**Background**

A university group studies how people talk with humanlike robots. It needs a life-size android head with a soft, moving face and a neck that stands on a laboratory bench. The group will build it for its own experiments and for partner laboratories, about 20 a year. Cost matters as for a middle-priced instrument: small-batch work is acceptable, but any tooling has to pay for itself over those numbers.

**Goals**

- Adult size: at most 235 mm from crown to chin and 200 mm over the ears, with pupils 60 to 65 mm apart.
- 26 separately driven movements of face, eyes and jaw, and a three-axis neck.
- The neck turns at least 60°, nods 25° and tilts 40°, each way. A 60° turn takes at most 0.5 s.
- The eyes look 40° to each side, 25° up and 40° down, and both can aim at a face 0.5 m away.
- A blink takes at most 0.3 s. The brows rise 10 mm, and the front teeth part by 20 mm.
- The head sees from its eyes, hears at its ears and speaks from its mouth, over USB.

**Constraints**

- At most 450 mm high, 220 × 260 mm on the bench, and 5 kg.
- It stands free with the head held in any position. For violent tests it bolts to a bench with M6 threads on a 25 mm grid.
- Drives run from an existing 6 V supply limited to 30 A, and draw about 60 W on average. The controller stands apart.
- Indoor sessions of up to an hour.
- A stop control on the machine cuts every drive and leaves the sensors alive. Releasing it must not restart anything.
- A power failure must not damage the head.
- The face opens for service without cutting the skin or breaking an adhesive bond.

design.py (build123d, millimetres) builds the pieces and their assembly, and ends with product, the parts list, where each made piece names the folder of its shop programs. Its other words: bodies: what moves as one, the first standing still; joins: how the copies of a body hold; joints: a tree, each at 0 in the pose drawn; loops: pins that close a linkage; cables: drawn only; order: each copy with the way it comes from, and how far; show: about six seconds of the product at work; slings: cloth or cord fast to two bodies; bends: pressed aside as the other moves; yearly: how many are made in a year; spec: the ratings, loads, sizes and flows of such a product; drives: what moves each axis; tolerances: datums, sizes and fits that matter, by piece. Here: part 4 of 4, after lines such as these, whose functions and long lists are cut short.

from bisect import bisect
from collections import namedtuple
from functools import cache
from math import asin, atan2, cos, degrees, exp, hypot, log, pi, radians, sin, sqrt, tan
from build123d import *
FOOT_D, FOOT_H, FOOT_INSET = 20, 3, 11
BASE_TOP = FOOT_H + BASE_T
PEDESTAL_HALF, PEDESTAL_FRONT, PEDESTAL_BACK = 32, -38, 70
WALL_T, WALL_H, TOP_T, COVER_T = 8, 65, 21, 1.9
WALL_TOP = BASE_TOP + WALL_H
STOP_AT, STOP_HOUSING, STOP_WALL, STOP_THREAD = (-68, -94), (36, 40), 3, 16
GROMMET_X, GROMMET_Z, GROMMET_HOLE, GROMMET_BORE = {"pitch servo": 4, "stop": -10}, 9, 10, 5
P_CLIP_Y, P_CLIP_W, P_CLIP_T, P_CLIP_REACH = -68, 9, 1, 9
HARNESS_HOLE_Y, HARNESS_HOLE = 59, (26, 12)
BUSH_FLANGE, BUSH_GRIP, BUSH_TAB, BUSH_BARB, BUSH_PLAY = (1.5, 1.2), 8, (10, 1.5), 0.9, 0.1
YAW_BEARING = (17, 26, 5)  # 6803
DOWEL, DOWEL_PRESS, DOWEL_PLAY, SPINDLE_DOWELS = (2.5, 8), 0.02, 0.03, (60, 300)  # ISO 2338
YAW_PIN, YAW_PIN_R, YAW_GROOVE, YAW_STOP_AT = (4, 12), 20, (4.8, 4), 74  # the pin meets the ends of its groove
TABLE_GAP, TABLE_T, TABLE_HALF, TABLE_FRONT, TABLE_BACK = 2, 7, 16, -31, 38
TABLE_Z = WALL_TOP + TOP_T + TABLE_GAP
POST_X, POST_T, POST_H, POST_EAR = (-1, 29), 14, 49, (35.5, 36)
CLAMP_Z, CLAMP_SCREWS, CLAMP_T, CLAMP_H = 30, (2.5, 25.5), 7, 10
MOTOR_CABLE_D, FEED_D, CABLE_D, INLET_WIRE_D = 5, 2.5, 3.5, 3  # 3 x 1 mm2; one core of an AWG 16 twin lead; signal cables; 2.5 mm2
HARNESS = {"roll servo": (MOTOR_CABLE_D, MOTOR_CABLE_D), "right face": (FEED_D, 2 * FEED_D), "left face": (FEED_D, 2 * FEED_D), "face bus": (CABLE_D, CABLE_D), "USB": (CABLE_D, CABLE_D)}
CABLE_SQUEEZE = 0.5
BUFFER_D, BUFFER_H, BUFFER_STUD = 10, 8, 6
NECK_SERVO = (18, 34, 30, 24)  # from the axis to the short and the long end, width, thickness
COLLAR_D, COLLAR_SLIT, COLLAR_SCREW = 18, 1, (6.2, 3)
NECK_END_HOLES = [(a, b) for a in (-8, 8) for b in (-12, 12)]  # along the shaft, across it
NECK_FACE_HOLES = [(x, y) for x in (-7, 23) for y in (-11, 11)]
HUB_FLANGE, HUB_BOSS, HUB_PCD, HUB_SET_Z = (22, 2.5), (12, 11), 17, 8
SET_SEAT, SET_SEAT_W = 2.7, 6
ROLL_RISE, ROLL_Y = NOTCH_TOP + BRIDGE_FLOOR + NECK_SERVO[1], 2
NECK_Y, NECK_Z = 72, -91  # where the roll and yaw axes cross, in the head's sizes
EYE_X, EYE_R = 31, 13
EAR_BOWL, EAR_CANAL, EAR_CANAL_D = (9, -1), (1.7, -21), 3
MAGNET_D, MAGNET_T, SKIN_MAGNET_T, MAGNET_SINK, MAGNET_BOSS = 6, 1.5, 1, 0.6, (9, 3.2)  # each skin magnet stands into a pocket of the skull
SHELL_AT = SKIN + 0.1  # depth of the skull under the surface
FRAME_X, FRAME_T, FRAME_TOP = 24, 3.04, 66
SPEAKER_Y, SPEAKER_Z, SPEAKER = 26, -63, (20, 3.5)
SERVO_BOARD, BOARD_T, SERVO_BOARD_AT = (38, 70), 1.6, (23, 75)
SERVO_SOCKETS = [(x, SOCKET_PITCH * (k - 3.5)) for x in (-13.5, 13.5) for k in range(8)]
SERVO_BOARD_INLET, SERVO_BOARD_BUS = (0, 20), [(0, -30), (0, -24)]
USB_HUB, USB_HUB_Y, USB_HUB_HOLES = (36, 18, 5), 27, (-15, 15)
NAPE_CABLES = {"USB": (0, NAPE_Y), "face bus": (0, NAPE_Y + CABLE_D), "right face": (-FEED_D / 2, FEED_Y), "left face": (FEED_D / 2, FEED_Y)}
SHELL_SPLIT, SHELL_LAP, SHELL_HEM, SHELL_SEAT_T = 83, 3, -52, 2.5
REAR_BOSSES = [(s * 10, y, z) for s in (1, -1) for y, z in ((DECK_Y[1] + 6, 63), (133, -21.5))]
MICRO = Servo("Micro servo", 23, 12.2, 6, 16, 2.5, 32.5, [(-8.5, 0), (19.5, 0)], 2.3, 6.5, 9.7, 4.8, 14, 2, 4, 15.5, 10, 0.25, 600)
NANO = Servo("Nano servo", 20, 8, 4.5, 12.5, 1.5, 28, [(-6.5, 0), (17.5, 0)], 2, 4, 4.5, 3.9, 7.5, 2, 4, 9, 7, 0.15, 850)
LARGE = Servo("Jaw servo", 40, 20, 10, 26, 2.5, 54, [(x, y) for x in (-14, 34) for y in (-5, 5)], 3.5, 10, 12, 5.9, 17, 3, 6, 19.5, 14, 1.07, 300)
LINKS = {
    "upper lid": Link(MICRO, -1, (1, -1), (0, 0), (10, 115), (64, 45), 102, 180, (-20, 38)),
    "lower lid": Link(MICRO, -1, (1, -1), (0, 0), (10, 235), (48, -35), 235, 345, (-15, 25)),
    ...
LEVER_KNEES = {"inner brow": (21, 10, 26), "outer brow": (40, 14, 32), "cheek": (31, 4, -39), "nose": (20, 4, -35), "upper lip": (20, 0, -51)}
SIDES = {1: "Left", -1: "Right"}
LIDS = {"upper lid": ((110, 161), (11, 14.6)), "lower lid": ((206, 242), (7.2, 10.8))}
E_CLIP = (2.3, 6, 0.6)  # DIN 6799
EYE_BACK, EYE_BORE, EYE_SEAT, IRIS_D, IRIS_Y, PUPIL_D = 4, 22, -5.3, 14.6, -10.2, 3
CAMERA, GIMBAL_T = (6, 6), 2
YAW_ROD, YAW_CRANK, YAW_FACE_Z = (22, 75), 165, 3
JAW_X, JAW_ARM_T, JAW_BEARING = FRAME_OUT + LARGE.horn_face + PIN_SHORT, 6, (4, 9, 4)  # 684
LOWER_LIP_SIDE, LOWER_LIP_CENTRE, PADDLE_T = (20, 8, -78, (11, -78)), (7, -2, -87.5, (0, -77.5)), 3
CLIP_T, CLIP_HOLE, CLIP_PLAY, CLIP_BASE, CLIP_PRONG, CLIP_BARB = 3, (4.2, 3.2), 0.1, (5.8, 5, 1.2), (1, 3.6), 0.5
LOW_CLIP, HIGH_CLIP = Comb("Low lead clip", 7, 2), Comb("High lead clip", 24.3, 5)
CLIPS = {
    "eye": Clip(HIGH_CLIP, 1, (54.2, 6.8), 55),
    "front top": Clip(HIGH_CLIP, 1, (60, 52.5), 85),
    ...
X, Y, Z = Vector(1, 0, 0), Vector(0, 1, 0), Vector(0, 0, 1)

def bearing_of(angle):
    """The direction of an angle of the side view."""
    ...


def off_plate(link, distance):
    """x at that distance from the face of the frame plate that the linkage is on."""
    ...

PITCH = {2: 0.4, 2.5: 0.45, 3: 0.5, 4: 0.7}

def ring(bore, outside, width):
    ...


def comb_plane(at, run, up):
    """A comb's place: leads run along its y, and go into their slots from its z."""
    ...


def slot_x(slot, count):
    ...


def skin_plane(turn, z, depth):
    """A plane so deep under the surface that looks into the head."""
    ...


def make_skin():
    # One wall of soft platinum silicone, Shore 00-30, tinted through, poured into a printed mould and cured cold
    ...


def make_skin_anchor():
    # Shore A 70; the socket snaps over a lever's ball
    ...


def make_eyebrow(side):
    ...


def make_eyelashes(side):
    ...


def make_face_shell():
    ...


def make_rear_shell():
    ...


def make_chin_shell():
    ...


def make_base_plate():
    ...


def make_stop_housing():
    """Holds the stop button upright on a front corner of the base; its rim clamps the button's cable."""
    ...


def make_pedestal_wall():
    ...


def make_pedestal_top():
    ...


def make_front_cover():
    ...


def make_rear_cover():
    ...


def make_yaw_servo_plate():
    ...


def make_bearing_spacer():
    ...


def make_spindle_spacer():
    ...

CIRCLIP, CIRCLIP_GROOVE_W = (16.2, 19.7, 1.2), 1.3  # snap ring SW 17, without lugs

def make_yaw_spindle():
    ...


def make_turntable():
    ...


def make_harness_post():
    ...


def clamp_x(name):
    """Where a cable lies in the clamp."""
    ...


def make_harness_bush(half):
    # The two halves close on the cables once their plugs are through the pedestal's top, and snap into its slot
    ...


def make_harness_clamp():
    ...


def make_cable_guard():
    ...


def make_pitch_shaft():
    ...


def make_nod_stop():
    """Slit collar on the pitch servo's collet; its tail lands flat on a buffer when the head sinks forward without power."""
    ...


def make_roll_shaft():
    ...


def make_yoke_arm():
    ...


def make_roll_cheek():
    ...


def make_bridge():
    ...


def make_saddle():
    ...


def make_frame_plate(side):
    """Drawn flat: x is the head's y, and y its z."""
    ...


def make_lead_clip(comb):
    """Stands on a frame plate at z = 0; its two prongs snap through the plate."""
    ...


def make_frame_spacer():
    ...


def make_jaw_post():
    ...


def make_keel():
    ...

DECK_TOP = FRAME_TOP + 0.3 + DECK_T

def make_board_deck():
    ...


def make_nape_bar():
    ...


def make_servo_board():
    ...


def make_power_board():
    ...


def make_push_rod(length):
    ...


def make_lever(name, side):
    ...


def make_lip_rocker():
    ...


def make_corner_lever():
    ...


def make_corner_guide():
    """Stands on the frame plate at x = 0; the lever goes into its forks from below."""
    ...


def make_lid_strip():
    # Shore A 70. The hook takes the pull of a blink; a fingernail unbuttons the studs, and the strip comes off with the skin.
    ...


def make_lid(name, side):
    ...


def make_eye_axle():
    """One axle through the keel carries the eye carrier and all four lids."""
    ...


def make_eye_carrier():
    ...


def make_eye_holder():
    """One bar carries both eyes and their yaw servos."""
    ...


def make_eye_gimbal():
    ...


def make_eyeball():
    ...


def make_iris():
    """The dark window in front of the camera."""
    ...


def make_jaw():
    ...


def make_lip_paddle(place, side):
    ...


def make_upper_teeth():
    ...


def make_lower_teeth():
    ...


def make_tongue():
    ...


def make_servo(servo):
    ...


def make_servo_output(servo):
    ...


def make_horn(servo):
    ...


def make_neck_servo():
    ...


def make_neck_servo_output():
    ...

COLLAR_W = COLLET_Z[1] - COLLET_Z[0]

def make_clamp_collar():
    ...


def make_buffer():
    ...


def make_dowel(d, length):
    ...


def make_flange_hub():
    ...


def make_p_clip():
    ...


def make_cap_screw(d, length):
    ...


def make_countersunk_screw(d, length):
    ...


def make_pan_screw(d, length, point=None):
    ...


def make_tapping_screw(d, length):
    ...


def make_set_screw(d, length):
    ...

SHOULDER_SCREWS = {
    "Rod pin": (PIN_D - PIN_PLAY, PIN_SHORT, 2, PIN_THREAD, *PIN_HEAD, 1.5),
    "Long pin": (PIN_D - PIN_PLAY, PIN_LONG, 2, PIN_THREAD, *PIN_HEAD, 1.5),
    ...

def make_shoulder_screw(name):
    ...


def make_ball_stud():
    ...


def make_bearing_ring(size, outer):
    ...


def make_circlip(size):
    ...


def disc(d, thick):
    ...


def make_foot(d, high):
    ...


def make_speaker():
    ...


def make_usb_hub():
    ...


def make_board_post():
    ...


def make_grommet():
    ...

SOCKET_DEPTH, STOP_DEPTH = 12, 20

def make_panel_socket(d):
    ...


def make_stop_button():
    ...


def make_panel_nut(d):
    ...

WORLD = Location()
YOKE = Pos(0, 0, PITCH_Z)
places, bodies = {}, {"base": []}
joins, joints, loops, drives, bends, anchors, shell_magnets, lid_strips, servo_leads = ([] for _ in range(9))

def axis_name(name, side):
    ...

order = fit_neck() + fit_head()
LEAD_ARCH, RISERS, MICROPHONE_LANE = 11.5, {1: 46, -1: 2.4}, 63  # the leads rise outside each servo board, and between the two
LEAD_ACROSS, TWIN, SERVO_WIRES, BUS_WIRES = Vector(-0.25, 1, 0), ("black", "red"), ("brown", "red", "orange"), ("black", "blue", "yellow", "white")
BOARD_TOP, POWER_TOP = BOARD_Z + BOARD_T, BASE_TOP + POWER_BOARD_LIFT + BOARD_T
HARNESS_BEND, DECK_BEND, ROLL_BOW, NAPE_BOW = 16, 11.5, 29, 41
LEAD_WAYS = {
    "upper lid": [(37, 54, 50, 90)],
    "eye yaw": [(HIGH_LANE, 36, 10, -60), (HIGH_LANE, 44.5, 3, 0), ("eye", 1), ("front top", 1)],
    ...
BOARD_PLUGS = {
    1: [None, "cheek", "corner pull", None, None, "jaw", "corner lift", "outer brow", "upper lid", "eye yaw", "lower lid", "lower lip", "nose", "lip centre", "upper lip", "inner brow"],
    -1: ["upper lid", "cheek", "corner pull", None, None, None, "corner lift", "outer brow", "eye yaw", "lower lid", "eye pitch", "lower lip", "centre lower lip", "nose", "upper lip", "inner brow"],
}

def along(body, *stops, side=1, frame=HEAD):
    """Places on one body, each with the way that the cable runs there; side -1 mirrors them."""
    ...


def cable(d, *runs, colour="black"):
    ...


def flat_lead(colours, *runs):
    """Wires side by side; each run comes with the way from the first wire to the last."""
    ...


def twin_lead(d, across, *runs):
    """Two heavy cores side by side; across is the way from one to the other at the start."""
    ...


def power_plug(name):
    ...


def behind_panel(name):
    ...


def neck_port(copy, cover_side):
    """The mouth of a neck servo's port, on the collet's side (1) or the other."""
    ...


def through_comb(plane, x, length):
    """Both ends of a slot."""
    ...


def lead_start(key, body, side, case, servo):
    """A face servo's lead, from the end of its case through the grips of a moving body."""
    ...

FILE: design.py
def face_servo_lead(name, body, side, case, servo):
    key = name.removeprefix(f"{SIDES[side].lower()} ")
    socket, stops = BOARD_PLUGS[side].index(key), []
    for stop in LEAD_WAYS[key]:
        if stop[0] in CLIPS:
            clip = CLIPS[stop[0]]
            comb = comb_plane((off_plate(clip, clip.comb.high), *clip.at), bearing_of(clip.run), X * clip.face)
            stops += through_comb(comb, slot_x(stop[1], clip.comb.slots), CLIP_T)
        else:
            stops.append((stop[:3], bearing_of(stop[3])))
    x, y, _ = Vector(SERVO_BOARD_AT) + Vector(SERVO_SOCKETS[socket])
    lane = RISERS[1 if Vector(stops[-1][0]).X > FRAME_X else -1]
    r, arch = min(abs(lane - x) / 2, LEAD_ARCH - 1), BOARD_TOP + LEAD_ARCH
    ahead = 5 if abs(lane - x) > 2 * LEAD_ARCH else 0  # a lead that crosses the board passes in front of the outer row
    rise = [((lane, y - ahead, DECK_TOP - 1), Z), ((lane, y - ahead, arch - r), Z), (((lane + x) / 2, y - ahead, arch), (x - lane, 0, 0)), ((x, y, arch - r), -Z), ((x, y, BOARD_TOP), -Z)]
    return flat_lead(SERVO_WIRES, *lead_start(key, body, side, case, servo), (along("head", *stops, side=side), X * side), (along("head", *rise, side=side), Y))


def sensor_leads():
    """Cameras, microphones and the speaker, each to the USB hub."""
    hub_z, leads = BOARD_TOP + 2, []
    microphone = skin_plane(*EAR_CANAL, SHELL_AT + 2.4)
    for side in SIDES:
        camera = along(axis_name("eye", side), ((EYE_X, IRIS_Y + CAMERA[1], 1.2), (0, 0.8, 1)), side=side) + along("eye pitch", ((EYE_X + 2, 7, 9), (0.6, 1, 0.5)), side=side)
        ear = along("head", (microphone.origin, microphone.z_dir), ((MICROPHONE_LANE - 2, 64, -12), (0, -0.3, 1)), ((MICROPHONE_LANE, 50, 14), (0, -0.6, 1)), side=side)
        for wires, run, y, flat in ((BUS_WIRES, camera, USB_HUB_Y - 5, Vector(side, -0.4, 0)), (TWIN, ear, USB_HUB_Y + 5, LEAD_ACROSS)):
            leads += flat_lead(wires, (run + along("head", ((52, y + 4, 40), Z), ((25, y, hub_z), -X), ((11, y, hub_z), -X), side=side), flat))
    speaker = along("head", ((0, SPEAKER_Y, SPEAKER_Z), Z), ((0, 36, 5), Z), ((2.8, 51, FRAME_TOP + 1), Z), ((2.8, 43, hub_z), -Y), ((2.8, USB_HUB_Y + 8, hub_z), -Y))
    return leads + flat_lead(TWIN, (speaker, LEAD_ACROSS))


def harness_cable(name):
    """Up through the pedestal, a loop for the yaw, through the post's clamp, a bow for pitch and roll, through the nape bar."""
    r, x, y, z = HARNESS_BEND, clamp_x(name), TABLE_BACK + (HARNESS[name][1] - CABLE_SQUEEZE) / 2, TABLE_Z + TABLE_T + CLAMP_Z
    slot, under_clamp, top = x - sum(POST_X) / 2, z - CLAMP_H / 2, WALL_TOP + TOP_T
    if name == "USB":
        source = [(behind_panel("USB socket"), -Y), (behind_panel("USB socket") + Vector(-4, -12, 12), (-0.4, 0, 1)), ((slot - 1, HARNESS_HOLE_Y - 5, WALL_TOP - 13), (0, 0.5, 1))]
    else:
        source = [(power_plug(name), Z), (power_plug(name) + Z * 16, Z)]
    run = along("base", *source, ((slot, HARNESS_HOLE_Y - 1, WALL_TOP + 2), Z), ((slot, HARNESS_HOLE_Y, top - BUSH_GRIP), Z), ((slot, HARNESS_HOLE_Y, top), Z), frame=WORLD)
    run += along("base", ((slot + 1, HARNESS_HOLE_Y + r, top + r), (0.1, 1, 0)), ((x - 10, y + 4 * r, under_clamp), Z), ((x - 7, y + 3 * r, under_clamp + r), (0.2, -1, 0)), ((x - 4, y + 2 * r, under_clamp), -Z), frame=WORLD)
    run += along("turntable", ((x - 2, y + r, under_clamp - r), (0.1, -1, 0)), ((x, y, under_clamp), Z), ((x, y, z + CLAMP_H / 2), Z), frame=WORLD)
    if name == "roll servo":  # 114 from the clamp to the port, of which the full nod takes 94
        port = neck_port(2, 1)
        bow = along("turntable", ((x - 2, y + ROLL_BOW, port.Z - r - 1), Z), ((port.X, y + ROLL_BOW - r, port.Z - 1), (0.1, -1, 0)), frame=WORLD)
        return [cable(MOTOR_CABLE_D, run, bow, along("yoke", (port + Y * 14, -Y), (port, -Y), frame=WORLD))]
    (u, y), fork, high, r = NAPE_CABLES[name], REAR_BOSSES[1][2], BOARD_TOP + CABLE_D, DECK_BEND
    run += along("yoke", ((x - 2, y - NECK_Y + NAPE_BOW, ROLL_RISE - 14), Z), frame=YOKE) + along("head", ((u, y + 2, SHELL_HEM - 7), (0, -0.2, 1)), ((u, y, fork - 4), Z), ((u, y, high - r), Z))
    if name == "USB":
        return [cable(CABLE_D, run, along("head", ((0, y - r, high), -Y), ((0, USB_HUB_Y + 8, BOARD_TOP + 2), -Y)))]
    board_x, board_y = SERVO_BOARD_AT
    if name == "face bus":
        plug = board_y + SERVO_BOARD_BUS[1][1]
        return [cable(CABLE_D, run, along("head", ((8, y - 24, BOARD_TOP + 16), (0.4, -1, 0)), ((board_x - 3, plug + r + 0.5, BOARD_TOP + 14), (0.25, -1, -0.1)), ((board_x, plug, BOARD_TOP), -Z)))]
    inlet = along("head", ((r + FEED_D / 2, y, high), X), ((board_x, y - r, high), -Y), ((board_x, board_y + SERVO_BOARD_INLET[1], BOARD_TOP + FEED_D / 2), -Y), side=1 if "left" in name else -1)
    return twin_lead(FEED_D, Y, run, inlet)


def through_grommet(name):
    """In through the front cover, to a plug that lies on the power board."""
    x, z = GROMMET_X[name], BASE_TOP + GROMMET_Z
    return [((x, PEDESTAL_FRONT - 4, z), Y), ((x, PEDESTAL_FRONT + 2, z), Y), (power_plug(name) + Vector(0, -5, GROMMET_BORE / 2 + 0.3), Y)]


def pedestal_cables():
    port = neck_port(1, -1)
    pitch = along("turntable", (port, (-1, -0.3, 0)), (port + Vector(-14, -22, -6), (0, -1, -0.45)), frame=WORLD)
    clip, r = Vector(GROMMET_X["pitch servo"], P_CLIP_Y - P_CLIP_W / 2, BASE_TOP + GROMMET_BORE / 2 + P_CLIP_T), 3.6 * GROMMET_BORE
    slack = [(clip + Vector(r, r, 34), (1, 0, -1.2)), (clip + Vector(2 * r, 0, 12), (0, -1, -0.6)), (clip + Vector(r, -r, 1), (-1, 0, -0.15))]  # paid out as the neck turns
    pitch += along("base", ((-10, -55, WALL_TOP + 14), (0.6, -0.4, -1)), *slack, (clip, Y), (clip + Y * P_CLIP_W, Y), *through_grommet("pitch servo"), frame=WORLD)
    port, plug, r = neck_port(3, 1), power_plug("yaw servo"), HARNESS_BEND
    yaw = [(port, -Z), ((port + plug) / 2, (0.12, 1, 0.3)), (plug, -Z)]
    button, floor = Vector(*STOP_AT, BASE_TOP), (GROMMET_BORE - CABLE_SQUEEZE) / 2
    stop = [(button + Z * (STOP_HOUSING[1] - STOP_DEPTH), -Z), (button + Vector(0, STOP_HOUSING[0] / 2, floor), Y), (button + Vector(r + 2, 36, 3), X), ((GROMMET_X["stop"] - r, PEDESTAL_FRONT - 4 - r, BASE_TOP + 7), (1, 0, 0.15)), *through_grommet("stop")]
    # The panel's leads lie in loops along the walls: it comes 80 mm away before they are unplugged.
    socket, plug, lane = behind_panel("Control socket"), power_plug("control"), PEDESTAL_HALF - WALL_T - 3.5
    control = [(socket, -Y), ((-lane, 34, BASE_TOP + 28), -Y), ((-lane, 10, BASE_TOP + 28), -Y), ((-lane, -2, BASE_TOP + 40), Z), ((-lane, 10, BASE_TOP + 52), Y), ((-lane, plug.Y - 12, BASE_TOP + 52), Y), ((plug.X - 4, plug.Y + 1, BASE_TOP + 39), (0.3, 0, -1)), (plug, -Z)]
    socket, plug = behind_panel("Power socket"), power_plug("inlet")
    inlet = [(socket, -Y), ((lane, 34, BASE_TOP + 52), -Y), ((lane, 10, BASE_TOP + 52), -Y), ((lane, -2, BASE_TOP + 40), -Z), ((lane, 10, BASE_TOP + 28), Y), ((lane - 1, 31, BASE_TOP + 31), (-0.15, 1, 0.15)), (plug + Vector(9, -7, 26), (-1, 0.8, 0)), (plug + Z * 14, -Z), (plug, -Z)]
    runs = [(MOTOR_CABLE_D, yaw), (GROMMET_BORE, stop), (CABLE_D, control)]
    return [cable(MOTOR_CABLE_D, pitch)] + [cable(d, along("base", *stops, frame=WORLD)) for d, stops in runs] + twin_lead(INLET_WIRE_D, X, along("base", *inlet, frame=WORLD))


def board_link():
    x, y = SERVO_BOARD_AT[0], SERVO_BOARD_AT[1] + SERVO_BOARD_BUS[0][1]
    return flat_lead(BUS_WIRES, (along("head", ((x, y, BOARD_TOP), Z), ((0, y, BOARD_TOP + 15), -X), ((-x, y, BOARD_TOP), -Z)), LEAD_ACROSS))


# The controller and its supply stand in a box of their own and are left out: the cables end at the sockets of the rear cover.
# 6 V, 30 A: power socket, two 2.5 mm2 wires, XT60 plug, power board. The stop button's break contact turns off its MOSFETs, and with them every drive.
#   They stay off when the button is released, until the controller closes its start contact; a sense line tells it whether the drives are live.
#   The latch is fed from the supply's side, so a neck that is turned by hand cannot set it.
#   Five branches on JST VH plugs: yaw, pitch and roll servo (2.8 A rated, 8.5 A at stall; 3 x 1 mm2, slow 5 A fuse),
#   left and right servo board (10 A and 8.5 A at stall; AWG 16, 10 A fuse). The supply limits their sum to 30 A.
#   On the servo boards each socket has a resettable fuse against shorts: 0.75 A (0.6 A at 50 C), the jaw's 1.1 A (0.9 A).
#   Each also has a shunt, which the controller reads over I2C. A servo that draws over half its stall current for 2 s loses its pulses and goes limp.
# 3.3 V, 10 mA: a regulator on each servo board, for its PCA9685 and two ADS7828.
# 5 V, 0.5 A: USB socket, USB cable, hub and audio module; from there one lead to each camera, each microphone and the speaker.
# Control socket: the serial line of the three neck servos (driver and encoder inside each) runs in their cables; I2C and output enable run
#   in the face bus to the left servo board, and in the link to the right one; start and sense end on the power board.
# Each face servo has its driver and potentiometer inside, and one flat three-wire lead with a JST PH plug. Each board takes its side's eye yaw,
#   two lids, two brows, cheek, nose, upper lip, two mouth corner servos and lower lip; the left also jaw and lip centre, the right eye pitch and centre lower lip.
# Slack loops hang free; their points are given to the nearest body
cables = pedestal_cables() + [core for name in HARNESS for core in harness_cable(name)] + board_link() + sensor_leads() + [wire for lead in servo_leads for wire in face_servo_lead(*lead)]


# ---------------------------------------------------------------- the product
def copies(piece, shape):
    return [place * shape for place in places[piece]]


if __name__ == "__main__":
    assembly = Compound(children=[
        *copies("Base plate", make_base_plate()),  # Base plate
        *copies("Pedestal wall", make_pedestal_wall()),  # Pedestal wall
        *copies("Pedestal top", make_pedestal_top()),  # Pedestal top
        *copies("Front cover", make_front_cover()),  # Front cover
        *copies("Rear cover", make_rear_cover()),  # Rear cover
        *copies("Yaw servo plate", make_yaw_servo_plate()),  # Yaw servo plate
        *copies("Bearing spacer", make_bearing_spacer()),  # Bearing spacer
        *copies("Spindle spacer", make_spindle_spacer()),  # Spindle spacer
        *copies("Yaw spindle", make_yaw_spindle()),  # Yaw spindle
        *copies("Turntable", make_turntable()),  # Turntable
        *copies("Harness post", make_harness_post()),  # Harness post
        *copies("Harness clamp", make_harness_clamp()),  # Harness clamp
        *copies("Front harness bush", make_harness_bush(-1)),  # Front harness bush
        *copies("Rear harness bush", make_harness_bush(1)),  # Rear harness bush
        *copies("Cable guard", make_cable_guard()),  # Cable guard
        *copies("Pitch shaft", make_pitch_shaft()),  # Pitch shaft
        *copies("Yoke arm", make_yoke_arm()),  # Yoke arm
        *copies("Bridge", make_bridge()),  # Bridge
        *copies("Roll shaft", make_roll_shaft()),  # Roll shaft
        *copies("Roll cheek", make_roll_cheek()),  # Roll cheek
        *copies("Saddle", make_saddle()),  # Saddle
        *copies("Frame spacer", make_frame_spacer()),  # Frame spacer
        *copies("Low lead clip", make_lead_clip(LOW_CLIP)),  # Low lead clip
        *copies("High lead clip", make_lead_clip(HIGH_CLIP)),  # High lead clip
        *copies("Jaw post", make_jaw_post()),  # Jaw post
        *copies("Keel", make_keel()),  # Keel
        *copies("Board deck", make_board_deck()),  # Board deck
        *copies("Nape bar", make_nape_bar()),  # Nape bar
        *copies("Servo board", make_servo_board()),  # Servo board
        *copies("Power board", make_power_board()),  # Power board
        *copies("Lip rocker", make_lip_rocker()),  # Lip rocker
        *copies("Corner lever", make_corner_lever()),  # Corner lever
        *copies("Corner guide", make_corner_guide()),  # Corner guide
        *copies("Eye carrier", make_eye_carrier()),  # Eye carrier
        *copies("Eye holder", make_eye_holder()),  # Eye holder
        *copies("Lid strip", make_lid_strip()),  # Lid strip
        *copies("Eye gimbal", make_eye_gimbal()),  # Eye gimbal
        *copies("Eyeball", make_eyeball()),  # Eyeball
        *copies("Jaw", make_jaw()),  # Jaw
        *copies("Upper teeth", make_upper_teeth()),  # Upper teeth
        *copies("Lower teeth", make_lower_teeth()),  # Lower teeth
        *copies("Tongue", make_tongue()),  # Tongue
        *copies("Face shell", make_face_shell()),  # Face shell
        *copies("Rear shell", make_rear_shell()),  # Rear shell
        *copies("Chin shell", make_chin_shell()),  # Chin shell
        *copies("Skin", make_skin()),  # Skin
        *copies("Skin anchor", make_skin_anchor()),  # Skin anchor
        *copies("Nod stop", make_nod_stop()),  # Nod stop
        *copies("Stop housing", make_stop_housing()),  # Stop housing
        *copies("Eye axle", make_eye_axle()),  # Eye axle
        *copies("Iris window", make_iris()),  # Iris window
        *copies("Left frame plate", make_frame_plate(1)),  # Left frame plate
        *copies("Left upper lid", make_lid("upper lid", 1)),  # Left upper lid
        *copies("Left lower lid", make_lid("lower lid", 1)),  # Left lower lid
        *copies("Left inner brow lever", make_lever("inner brow", 1)),  # Left inner brow lever
        *copies("Left outer brow lever", make_lever("outer brow", 1)),  # Left outer brow lever
        *copies("Left cheek lever", make_lever("cheek", 1)),  # Left cheek lever
        *copies("Left nose lever", make_lever("nose", 1)),  # Left nose lever
        *copies("Left upper lip lever", make_lever("upper lip", 1)),  # Left upper lip lever
        *copies("Left lower lip paddle", make_lip_paddle(LOWER_LIP_SIDE, 1)),  # Left lower lip paddle
        *copies("Left eyebrow", make_eyebrow(1)),  # Left eyebrow
        *copies("Left eyelashes", make_eyelashes(1)),  # Left eyelashes
        *copies("Right frame plate", make_frame_plate(-1)),  # Right frame plate
        *copies("Right upper lid", make_lid("upper lid", -1)),  # Right upper lid
        *copies("Right lower lid", make_lid("lower lid", -1)),  # Right lower lid
        *copies("Right inner brow lever", make_lever("inner brow", -1)),  # Right inner brow lever
        *copies("Right outer brow lever", make_lever("outer brow", -1)),  # Right outer brow lever
        *copies("Right cheek lever", make_lever("cheek", -1)),  # Right cheek lever
        *copies("Right nose lever", make_lever("nose", -1)),  # Right nose lever
        *copies("Right upper lip lever", make_lever("upper lip", -1)),  # Right upper lip lever
        *copies("Right lower lip paddle", make_lip_paddle(LOWER_LIP_SIDE, -1)),  # Right lower lip paddle
        *copies("Right eyebrow", make_eyebrow(-1)),  # Right eyebrow
        *copies("Right eyelashes", make_eyelashes(-1)),  # Right eyelashes
        *copies("Centre lower lip paddle", make_lip_paddle(LOWER_LIP_CENTRE, -1)),  # Centre lower lip paddle
        *copies("Push rod 22", make_push_rod(22)),  # Push rod 22
        *copies("Push rod 48", make_push_rod(48)),  # Push rod 48
        *copies("Push rod 56", make_push_rod(56)),  # Push rod 56
        *copies("Push rod 64", make_push_rod(64)),  # Push rod 64
        *copies("Push rod 80", make_push_rod(80)),  # Push rod 80
        *copies("Push rod 96", make_push_rod(96)),  # Push rod 96
        *copies("Neck servo", make_neck_servo()),  # Neck servo
        *copies("Neck servo output", make_neck_servo_output()),  # Neck servo output
        *copies("Flange hub", make_flange_hub()),  # Flange hub
        *copies("Clamp collar", make_clamp_collar()),  # Clamp collar
        *copies("Dowel", make_dowel(*DOWEL)),  # Dowel
        *copies("Yaw stop pin", make_dowel(*YAW_PIN)),  # Yaw stop pin
        *copies("Ball stud", make_ball_stud()),  # Ball stud
        *copies("Board post", make_board_post()),  # Board post
        *copies("Grommet", make_grommet()),  # Grommet
        *copies("Stop button", make_stop_button()),  # Stop button
        *copies("Speaker", make_speaker()),  # Speaker
        *copies("USB hub", make_usb_hub()),  # USB hub
        *copies("Micro servo", make_servo(MICRO)),  # Micro servo
        *copies("Micro servo output", make_servo_output(MICRO)),  # Micro servo output
        *copies("Micro servo horn", make_horn(MICRO)),  # Micro servo horn
        *copies("Nano servo", make_servo(NANO)),  # Nano servo
        *copies("Nano servo output", make_servo_output(NANO)),  # Nano servo output
        *copies("Nano servo horn", make_horn(NANO)),  # Nano servo horn
        *copies("Jaw servo", make_servo(LARGE)),  # Jaw servo
        *copies("Jaw servo output", make_servo_output(LARGE)),  # Jaw servo output
        *copies("Jaw servo horn", make_horn(LARGE)),  # Jaw servo horn
        *copies("Yaw bearing outer ring", make_bearing_ring(YAW_BEARING, outer=True)),  # Yaw bearing outer ring
        *copies("Yaw bearing inner ring", make_bearing_ring(YAW_BEARING, outer=False)),  # Yaw bearing inner ring
        *copies("Jaw bearing outer ring", make_bearing_ring(JAW_BEARING, outer=True)),  # Jaw bearing outer ring
        *copies("Jaw bearing inner ring", make_bearing_ring(JAW_BEARING, outer=False)),  # Jaw bearing inner ring
        *copies("Rod pin", make_shoulder_screw("Rod pin")),  # Rod pin
        *copies("Long pin", make_shoulder_screw("Long pin")),  # Long pin
        *copies("Eye pivot screw", make_shoulder_screw("Eye pivot screw")),  # Eye pivot screw
        *copies("Lever pivot screw", make_shoulder_screw("Lever pivot screw")),  # Lever pivot screw
        *copies("Rocker pivot screw", make_shoulder_screw("Rocker pivot screw")),  # Rocker pivot screw
        *copies("Jaw pivot screw", make_shoulder_screw("Jaw pivot screw")),  # Jaw pivot screw
        *copies("Cap screw M2x5", make_cap_screw(2, 5)),  # Cap screw M2x5
        *copies("Cap screw M2.5x6", make_cap_screw(2.5, 6)),  # Cap screw M2.5x6
        *copies("Cap screw M2.5x8", make_cap_screw(2.5, 8)),  # Cap screw M2.5x8
        *copies("Cap screw M3x6", make_cap_screw(3, 6)),  # Cap screw M3x6
        *copies("Cap screw M3x12", make_cap_screw(3, 12)),  # Cap screw M3x12
        *copies("Cap screw M3x25", make_cap_screw(3, 25)),  # Cap screw M3x25
        *copies("Cap screw M4x12", make_cap_screw(4, 12)),  # Cap screw M4x12
        *copies("Cap screw M4x16", make_cap_screw(4, 16)),  # Cap screw M4x16
        *copies("Countersunk screw M3x8", make_countersunk_screw(3, 8)),  # Countersunk screw M3x8
        *copies("Countersunk screw M3x12", make_countersunk_screw(3, 12)),  # Countersunk screw M3x12
        *copies("Frame screw with thread lock", make_cap_screw(3, 8)),  # Frame screw with thread lock
        *copies("Collar screw with thread lock", make_cap_screw(3, 8)),  # Collar screw with thread lock
        *copies("Nod stop screw with thread lock", make_cap_screw(4, 16)),  # Nod stop screw with thread lock
        *copies("Cover screw", make_cap_screw(3, 8)),  # Cover screw
        *copies("Set screw", make_set_screw(4, 4)),  # Set screw
        *copies("Axle set screw", make_set_screw(3, 5)),  # Axle set screw
        *copies("Horn screw", make_pan_screw(2, 5)),  # Horn screw
        *copies("Paddle screw", make_pan_screw(2, 8)),  # Paddle screw
        *copies("Tapping screw 1.7", make_tapping_screw(1.7, 5)),  # Tapping screw 1.7
        *copies("Tapping screw 2.2", make_tapping_screw(2.2, 6.5)),  # Tapping screw 2.2
        *copies("Tapping screw 2.9", make_tapping_screw(2.9, 9.5)),  # Tapping screw 2.9
        *copies("Shell magnet", disc(MAGNET_D, MAGNET_T)),  # Shell magnet
        *copies("Skin magnet", disc(MAGNET_D, SKIN_MAGNET_T)),  # Skin magnet
        *copies("Foot", make_foot(FOOT_D, FOOT_H)),  # Foot
        *copies("Circlip", make_circlip(CIRCLIP)),  # Circlip
        *copies("E-clip", make_circlip(E_CLIP)),  # E-clip
        *copies("P-clip", make_p_clip()),  # P-clip
        *copies("Rod shim", ring(2.2, 4.5, LINKS["nose"].shim)),  # Rod shim
        *copies("Long tapping screw 2.2", make_tapping_screw(2.2, 9.5)),  # Long tapping screw 2.2
        *copies("Buffer", make_buffer()),  # Buffer
        *copies("Camera", disc(*CAMERA)),  # Camera
        *copies("Microphone", disc(MAGNET_D, 2.2)),  # Microphone
        *copies("Power socket", make_panel_socket(16)),  # Power socket
        *copies("Control socket", make_panel_socket(12)),  # Control socket
        *copies("USB socket", make_panel_socket(12)),  # USB socket
        *copies("Panel nut M12", make_panel_nut(12)),  # Panel nut M12
        *copies("Panel nut M16", make_panel_nut(16)),  # Panel nut M16
    ])

FLESH_TONE, BLACK, ALUMINIUM, SHEET = "#d9ab96", "#1b1a22 anodised aluminium", "aluminium 6061-T6", "aluminium 5052-H32"


def made(names, material, finish):
    return {name: {"folder": name.lower().replace(" ", "_"), "material": material, "finish": finish} for name in names}


def paired(*names):
    return [f"{side} {name}" for name in names for side in SIDES.values()]


def bought(what, material, finish, grams, *threads):
    return {"bought": what, "material": material, "finish": finish, "grams": grams} | ({"threads": list(threads)} if threads else {})


def thread(d, start, end, male=False, pitch=None):
    return {"male": male, "d": d, "pitch": pitch or PITCH[d], "from": list(start), "to": list(end)}


def servo_pieces(servo, what, grams):
    top = servo.spline_top
    return {
        servo.name: bought(what, "PA6-GF30", "#2b2d3a plastic", round(0.94 * grams, 1)),
        f"{servo.name} output": bought(what, "steel C45", "brass", round(0.06 * grams, 1), thread(servo.screw_d, (0, 0, top), (0, 0, top - 5))),
        f"{servo.name} horn": bought(f"nylon horn, 25 teeth, arm {servo.horn_r} mm", "PA6", "white plastic", round(servo.horn_r**2 / 250, 1)),
    }


def shoulder_screw(name, forming):
    d, length, size, reach = SHOULDER_SCREWS[name][:4]
    what = f"hardened socket shoulder screw {round(d)} x {length:g}, M{size}, " + ("thread-forming" if forming else "thread lock")
    return bought(what, "alloy steel 42CrMo4", "blackened steel", round(0.3 + 0.007 * d * d * length, 1), thread(size, (0, 0, 0), (0, 0, -reach), True, -PITCH[size] if forming else None))


def panel_part(what, d, finish, grams):
    return bought(what, "brass C360", finish, grams, thread(d, (0, 0, 0), (0, 0, -8), True, 1))


NECK_SERVO_NAME = "digital bus servo 6 V, 5.7 N m, 8.5 A at stall, steel gears, magnetic encoder, hollow output on two ball bearings"
NECK_THREADS = [thread(2.5, (NECK_SERVO[1], b, a), (NECK_SERVO[1] - 7, b, a)) for a, b in NECK_END_HOLES]
NECK_THREADS += [thread(3, (x, y, s * NECK_SERVO[3] / 2), (x, y, s * (NECK_SERVO[3] / 2 - 7))) for x, y in NECK_FACE_HOLES for s in (1, -1)]
ROD_LENGTHS = sorted({link.rod[0] for link in LINKS.values()} | {YAW_ROD[0]})

pieces = {
    **made(["Base plate", "Pedestal wall", "Pedestal top", "Harness post", "Cable guard", "Yoke arm", "Bridge", "Roll cheek", "Saddle"], ALUMINIUM, BLACK),
    **made(["Turntable"], ALUMINIUM, "#3c3b46 anodised aluminium"),
    **made(["Front cover", "Rear cover"], SHEET, BLACK),
    **made(["Yaw servo plate", *paired("frame plate")], SHEET, "aluminium"),
    **made(["Bearing spacer", "Spindle spacer", "Frame spacer", "Jaw post", "Corner lever"], ALUMINIUM, "aluminium"),
    **made(["Yaw spindle", "Pitch shaft", "Roll shaft", "Eye axle"], "alloy steel 42CrMo4", "steel"),
    **made(["Nod stop"], "structural steel S355", "blackened steel"),
    **made([f"Push rod {length}" for length in ROD_LENGTHS], "stainless steel 304", "stainless steel"),
    **made(["Harness clamp", "Front harness bush", "Rear harness bush", LOW_CLIP.name, HIGH_CLIP.name], "PA12", "black plastic"),
    **made(["Stop housing"], "PA12", "yellow plastic"),
    **made(["Keel", "Board deck", "Nape bar", "Corner guide", "Jaw", "Eye carrier", "Eye holder", "Eye gimbal"], "PA12", "dark grey plastic"),
    **made([*paired(*(f"{name} lever" for name in LEVER_KNEES), "lower lip paddle"), "Centre lower lip paddle", "Lip rocker"], "PA12", "light grey plastic"),
    **made(["Face shell", "Rear shell"], "PA12", "white plastic"),
    **made(["Chin shell", *paired(*LIDS)], "PA12", f"{FLESH_TONE} plastic"),
    **made(["Eyeball", "Upper teeth", "Lower teeth"], "resin", "#f2efe8 plastic"),
    **made(["Iris window"], "resin", "#17141c plastic"),
    **made(["Skin", "Skin anchor", "Lid strip"], "silicone", f"{FLESH_TONE} silicone"),
    **made(["Tongue"], "silicone", "#b8555e silicone"),
    **made(["Servo board", "Power board"], "FR4", "green"),
    "Neck servo": bought(NECK_SERVO_NAME, ALUMINIUM, "#41414f paint", 140, *NECK_THREADS),
    "Neck servo output": bought(NECK_SERVO_NAME, "steel C45", "blackened steel", 18),
    **servo_pieces(MICRO, "metal-gear micro servo 6 V, 0.25 N m, 0.7 A at stall, with potentiometer, off without pulses", 14),
    **servo_pieces(NANO, "metal-gear nano servo 6 V, 0.15 N m, 0.5 A at stall, with potentiometer, off without pulses", 7),
    **servo_pieces(LARGE, "metal-gear standard servo 6 V, 1.07 N m, 2 A at stall, with potentiometer, off without pulses", 55),
    "Flange hub": bought("rigid flange coupling, D-bore 6 x 5.5", "steel C45", "nickel", 13, thread(4, (HUB_BOSS[0] / 2, 0, HUB_SET_Z), (SET_SEAT, 0, HUB_SET_Z))),
    "Clamp collar": bought("slit clamp collar 8 x 18 x 8", "steel C45", "blackened steel", 11, thread(3, (COLLAR_SCREW[0], -COLLAR_SLIT / 2, COLLAR_W / 2), (COLLAR_SCREW[0], -6.5, COLLAR_W / 2))),
    **{name: {"bought": f"ISO2338 {d:g}x{length}"} for name, (d, length) in (("Dowel", DOWEL), ("Yaw stop pin", YAW_PIN))},
    **{f"Yaw bearing {which} ring": {"bought": "BEARING 6803"} for which in ("inner", "outer")},
    **{f"Jaw bearing {which} ring": {"bought": "BEARING 684"} for which in ("inner", "outer")},
    "Circlip": bought("snap ring SW 17", "spring steel", "blackened steel", 0.9) | {"flexible": True},
    "E-clip": {"bought": f"DIN6799 {E_CLIP[0]}"},
    "Rod shim": bought("shim washer 2.2 x 4.5 x 0.5", "stainless steel 304", "stainless steel", 0.05),
    **{name: shoulder_screw(name, forming=not name.startswith(("Lever", "Jaw"))) for name in SHOULDER_SCREWS},
    "Ball stud": bought("ball stud 4 mm, M2", "stainless steel 304", "stainless steel", 0.6, thread(2, (0, 0, 0), (0, 0, -3.2), True)),
    # Machine screws and set screws in metal threads go in with medium thread lock, except the cover screws.
    **{f"Cap screw {size}": {"bought": f"ISO4762 {size}", "finish": "stainless steel"} for size in ("M2x5", "M2.5x6", "M2.5x8", "M3x6", "M3x12", "M3x25", "M4x12", "M4x16")},
    **{f"Countersunk screw {size}": {"bought": f"ISO10642 {size}"} for size in ("M3x8", "M3x12")},
    "Frame screw with thread lock": {"bought": "ISO4762 M3x8", "finish": "stainless steel"},
    "Collar screw with thread lock": {"bought": "ISO4762 M3x8", "finish": "blackened steel"},
    "Nod stop screw with thread lock": {"bought": "ISO4762 M4x16", "finish": "blackened steel"},
    "Cover screw": {"bought": "ISO4762 M3x8", "finish": "blackened steel"},
    "Set screw": {"bought": "ISO4026 M4x4"},
    "Axle set screw": bought("socket set screw M3 x 5, thread-forming", "alloy steel 42CrMo4", "blackened steel", 0.2, thread(3, (0, 0, 0), (0, 0, -5), True, -PITCH[3])),
    "Horn screw": {"bought": "ISO7045 M2x5"},
    "Paddle screw": {"bought": "ISO7045 M2x8"},
    "Tapping screw 1.7": {"bought": "TAPPING 1.7x5"},
    "Tapping screw 2.2": {"bought": "TAPPING 2.2x6.5"},
    "Long tapping screw 2.2": {"bought": "TAPPING 2.2x9.5"},
    "Tapping screw 2.9": {"bought": "TAPPING 2.9x9.5"},
    **{name: {"bought": f"MAGNET {MAGNET_D}x{thick}"} for name, thick in (("Shell magnet", MAGNET_T), ("Skin magnet", SKIN_MAGNET_T))},
    "Foot": {"bought": f"FOOT {FOOT_D}x{FOOT_H}"},
    "Buffer": bought(f"rubber buffer {BUFFER_D} x {BUFFER_H}, 70 Shore A, steel stud M3 x {BUFFER_STUD}", "rubber NR", "black rubber", 1.6, thread(3, (0, 0, 0), (0, 0, -BUFFER_STUD), True)),
    "Board post": bought("nylon spacer 3.2 x 6 x 4", "PA6", "white plastic", 0.1),
    "P-clip": bought("nylon cable clamp 4.8 mm", "PA6", "black plastic", 0.4),
    "Grommet": bought("rubber grommet 5 x 10", "rubber", "black rubber", 0.5),
    "Stop button": panel_part("latching emergency stop button 16 mm, one break contact, 24 V 1 A", 16, "red plastic", 14),
    "Power socket": panel_part("keyed panel socket M16, 4 poles of 16 A in two pairs", 16, "nickel", 14),
    "Control socket": panel_part("keyed panel socket GX12, 7 poles", 12, "nickel", 7),
    "USB socket": panel_part("keyed panel socket GX12, 4 poles, for USB", 12, "nickel", 7),
    **{f"Panel nut M{d}": bought(f"panel nut M{d} x 1", "brass C360", "nickel", d / 6, thread(d, (0, 0, 0), (0, 0, 3), pitch=1)) for d in (12, 16)},
    "Camera": bought("USB camera module 6 mm, 5 V 0.5 W", "PC", "black plastic", 1),
    "Microphone": bought("electret microphone capsule 6 x 2.2", ALUMINIUM, "aluminium", 0.3),
    "Speaker": bought("speaker 20 mm, 8 ohm 1 W", "steel DC01", "black plastic", 3),
    "USB hub": bought("USB hub and audio module, 5 V 1.5 W", "FR4", "blue plastic", 6),
    **{name: bought(f"{name.lower()}, fibre hair piece on lace", "fabric", "#4b3636 fabric", 0.1) for name in paired("eyebrow")},
    **{name: bought(f"{name.lower()}, fibre strip", "fabric", "#241c22 fabric", 0.1) for name in paired("eyelashes")},
}


def pose(seconds, **angles):
    names = {joint["name"] for joint in joints}
    move = {}
    for key, angle in angles.items():
        name = key.replace("_", " ")
        move |= {name: angle} if name in names else {f"left {name}": angle, f"right {name}": angle}
    return {"move": move, "seconds": seconds}

product = {
    "name": "Android robot head with silicone face",
    "yearly": 20,
    "pieces": pieces,
    "bodies": bodies,
    "joins": joins,
    "joints": joints,
    "loops": sorted(loops, key=lambda loop: loop["between"]),
    "drives": drives,
    "bends": bends,
    "slings": [["Skin-1", "head", "jaw"]],  # stretching silicone, fast to the skull and the chin by magnets and to sixteen levers by anchors
    "cables": cables,
    "order": order,
    "tolerances": {"together": [["Turntable", "Yaw spindle"], ["Eye carrier", "Eye holder"], *(["Saddle", plate] for plate in paired("frame plate"))]},
    "show": [
        pose(0.9, eye_yaw=25, neck_yaw=40, inner_brow=-8, outer_brow=-8, upper_lid=-10),
        pose(0.3, eye_yaw=0, upper_lid=38),
        pose(0.3, upper_lid=0),
        pose(1.4, neck_yaw=-40, neck_roll=14, eye_yaw=-20, corner_pull=20, corner_lift=-4, cheek=-8, nose=-3, lower_lid=-6),
        pose(0.4, jaw=7, eye_yaw=0),
        pose(0.3, jaw=0),
        pose(0.25, upper_lip=-6, lip_centre=-5, lower_lip=5, centre_lower_lip=5),
        pose(0.25, upper_lip=0, lip_centre=0, lower_lip=0, centre_lower_lip=0),
        pose(0.9, neck_yaw=0, neck_roll=4, neck_pitch=20, eye_pitch=-12, upper_lid=-10, inner_brow=0, outer_brow=0),
        pose(0.8, neck_pitch=-12, eye_pitch=10, upper_lid=5, lower_lid=6),
        pose(0.7, neck_pitch=0, neck_roll=0, eye_pitch=0, corner_pull=0, corner_lift=0, cheek=0, nose=0, upper_lid=0, lower_lid=0),
    ],
    "spec": {"grams": 3600, "volts": 6, "watts": 60},
}
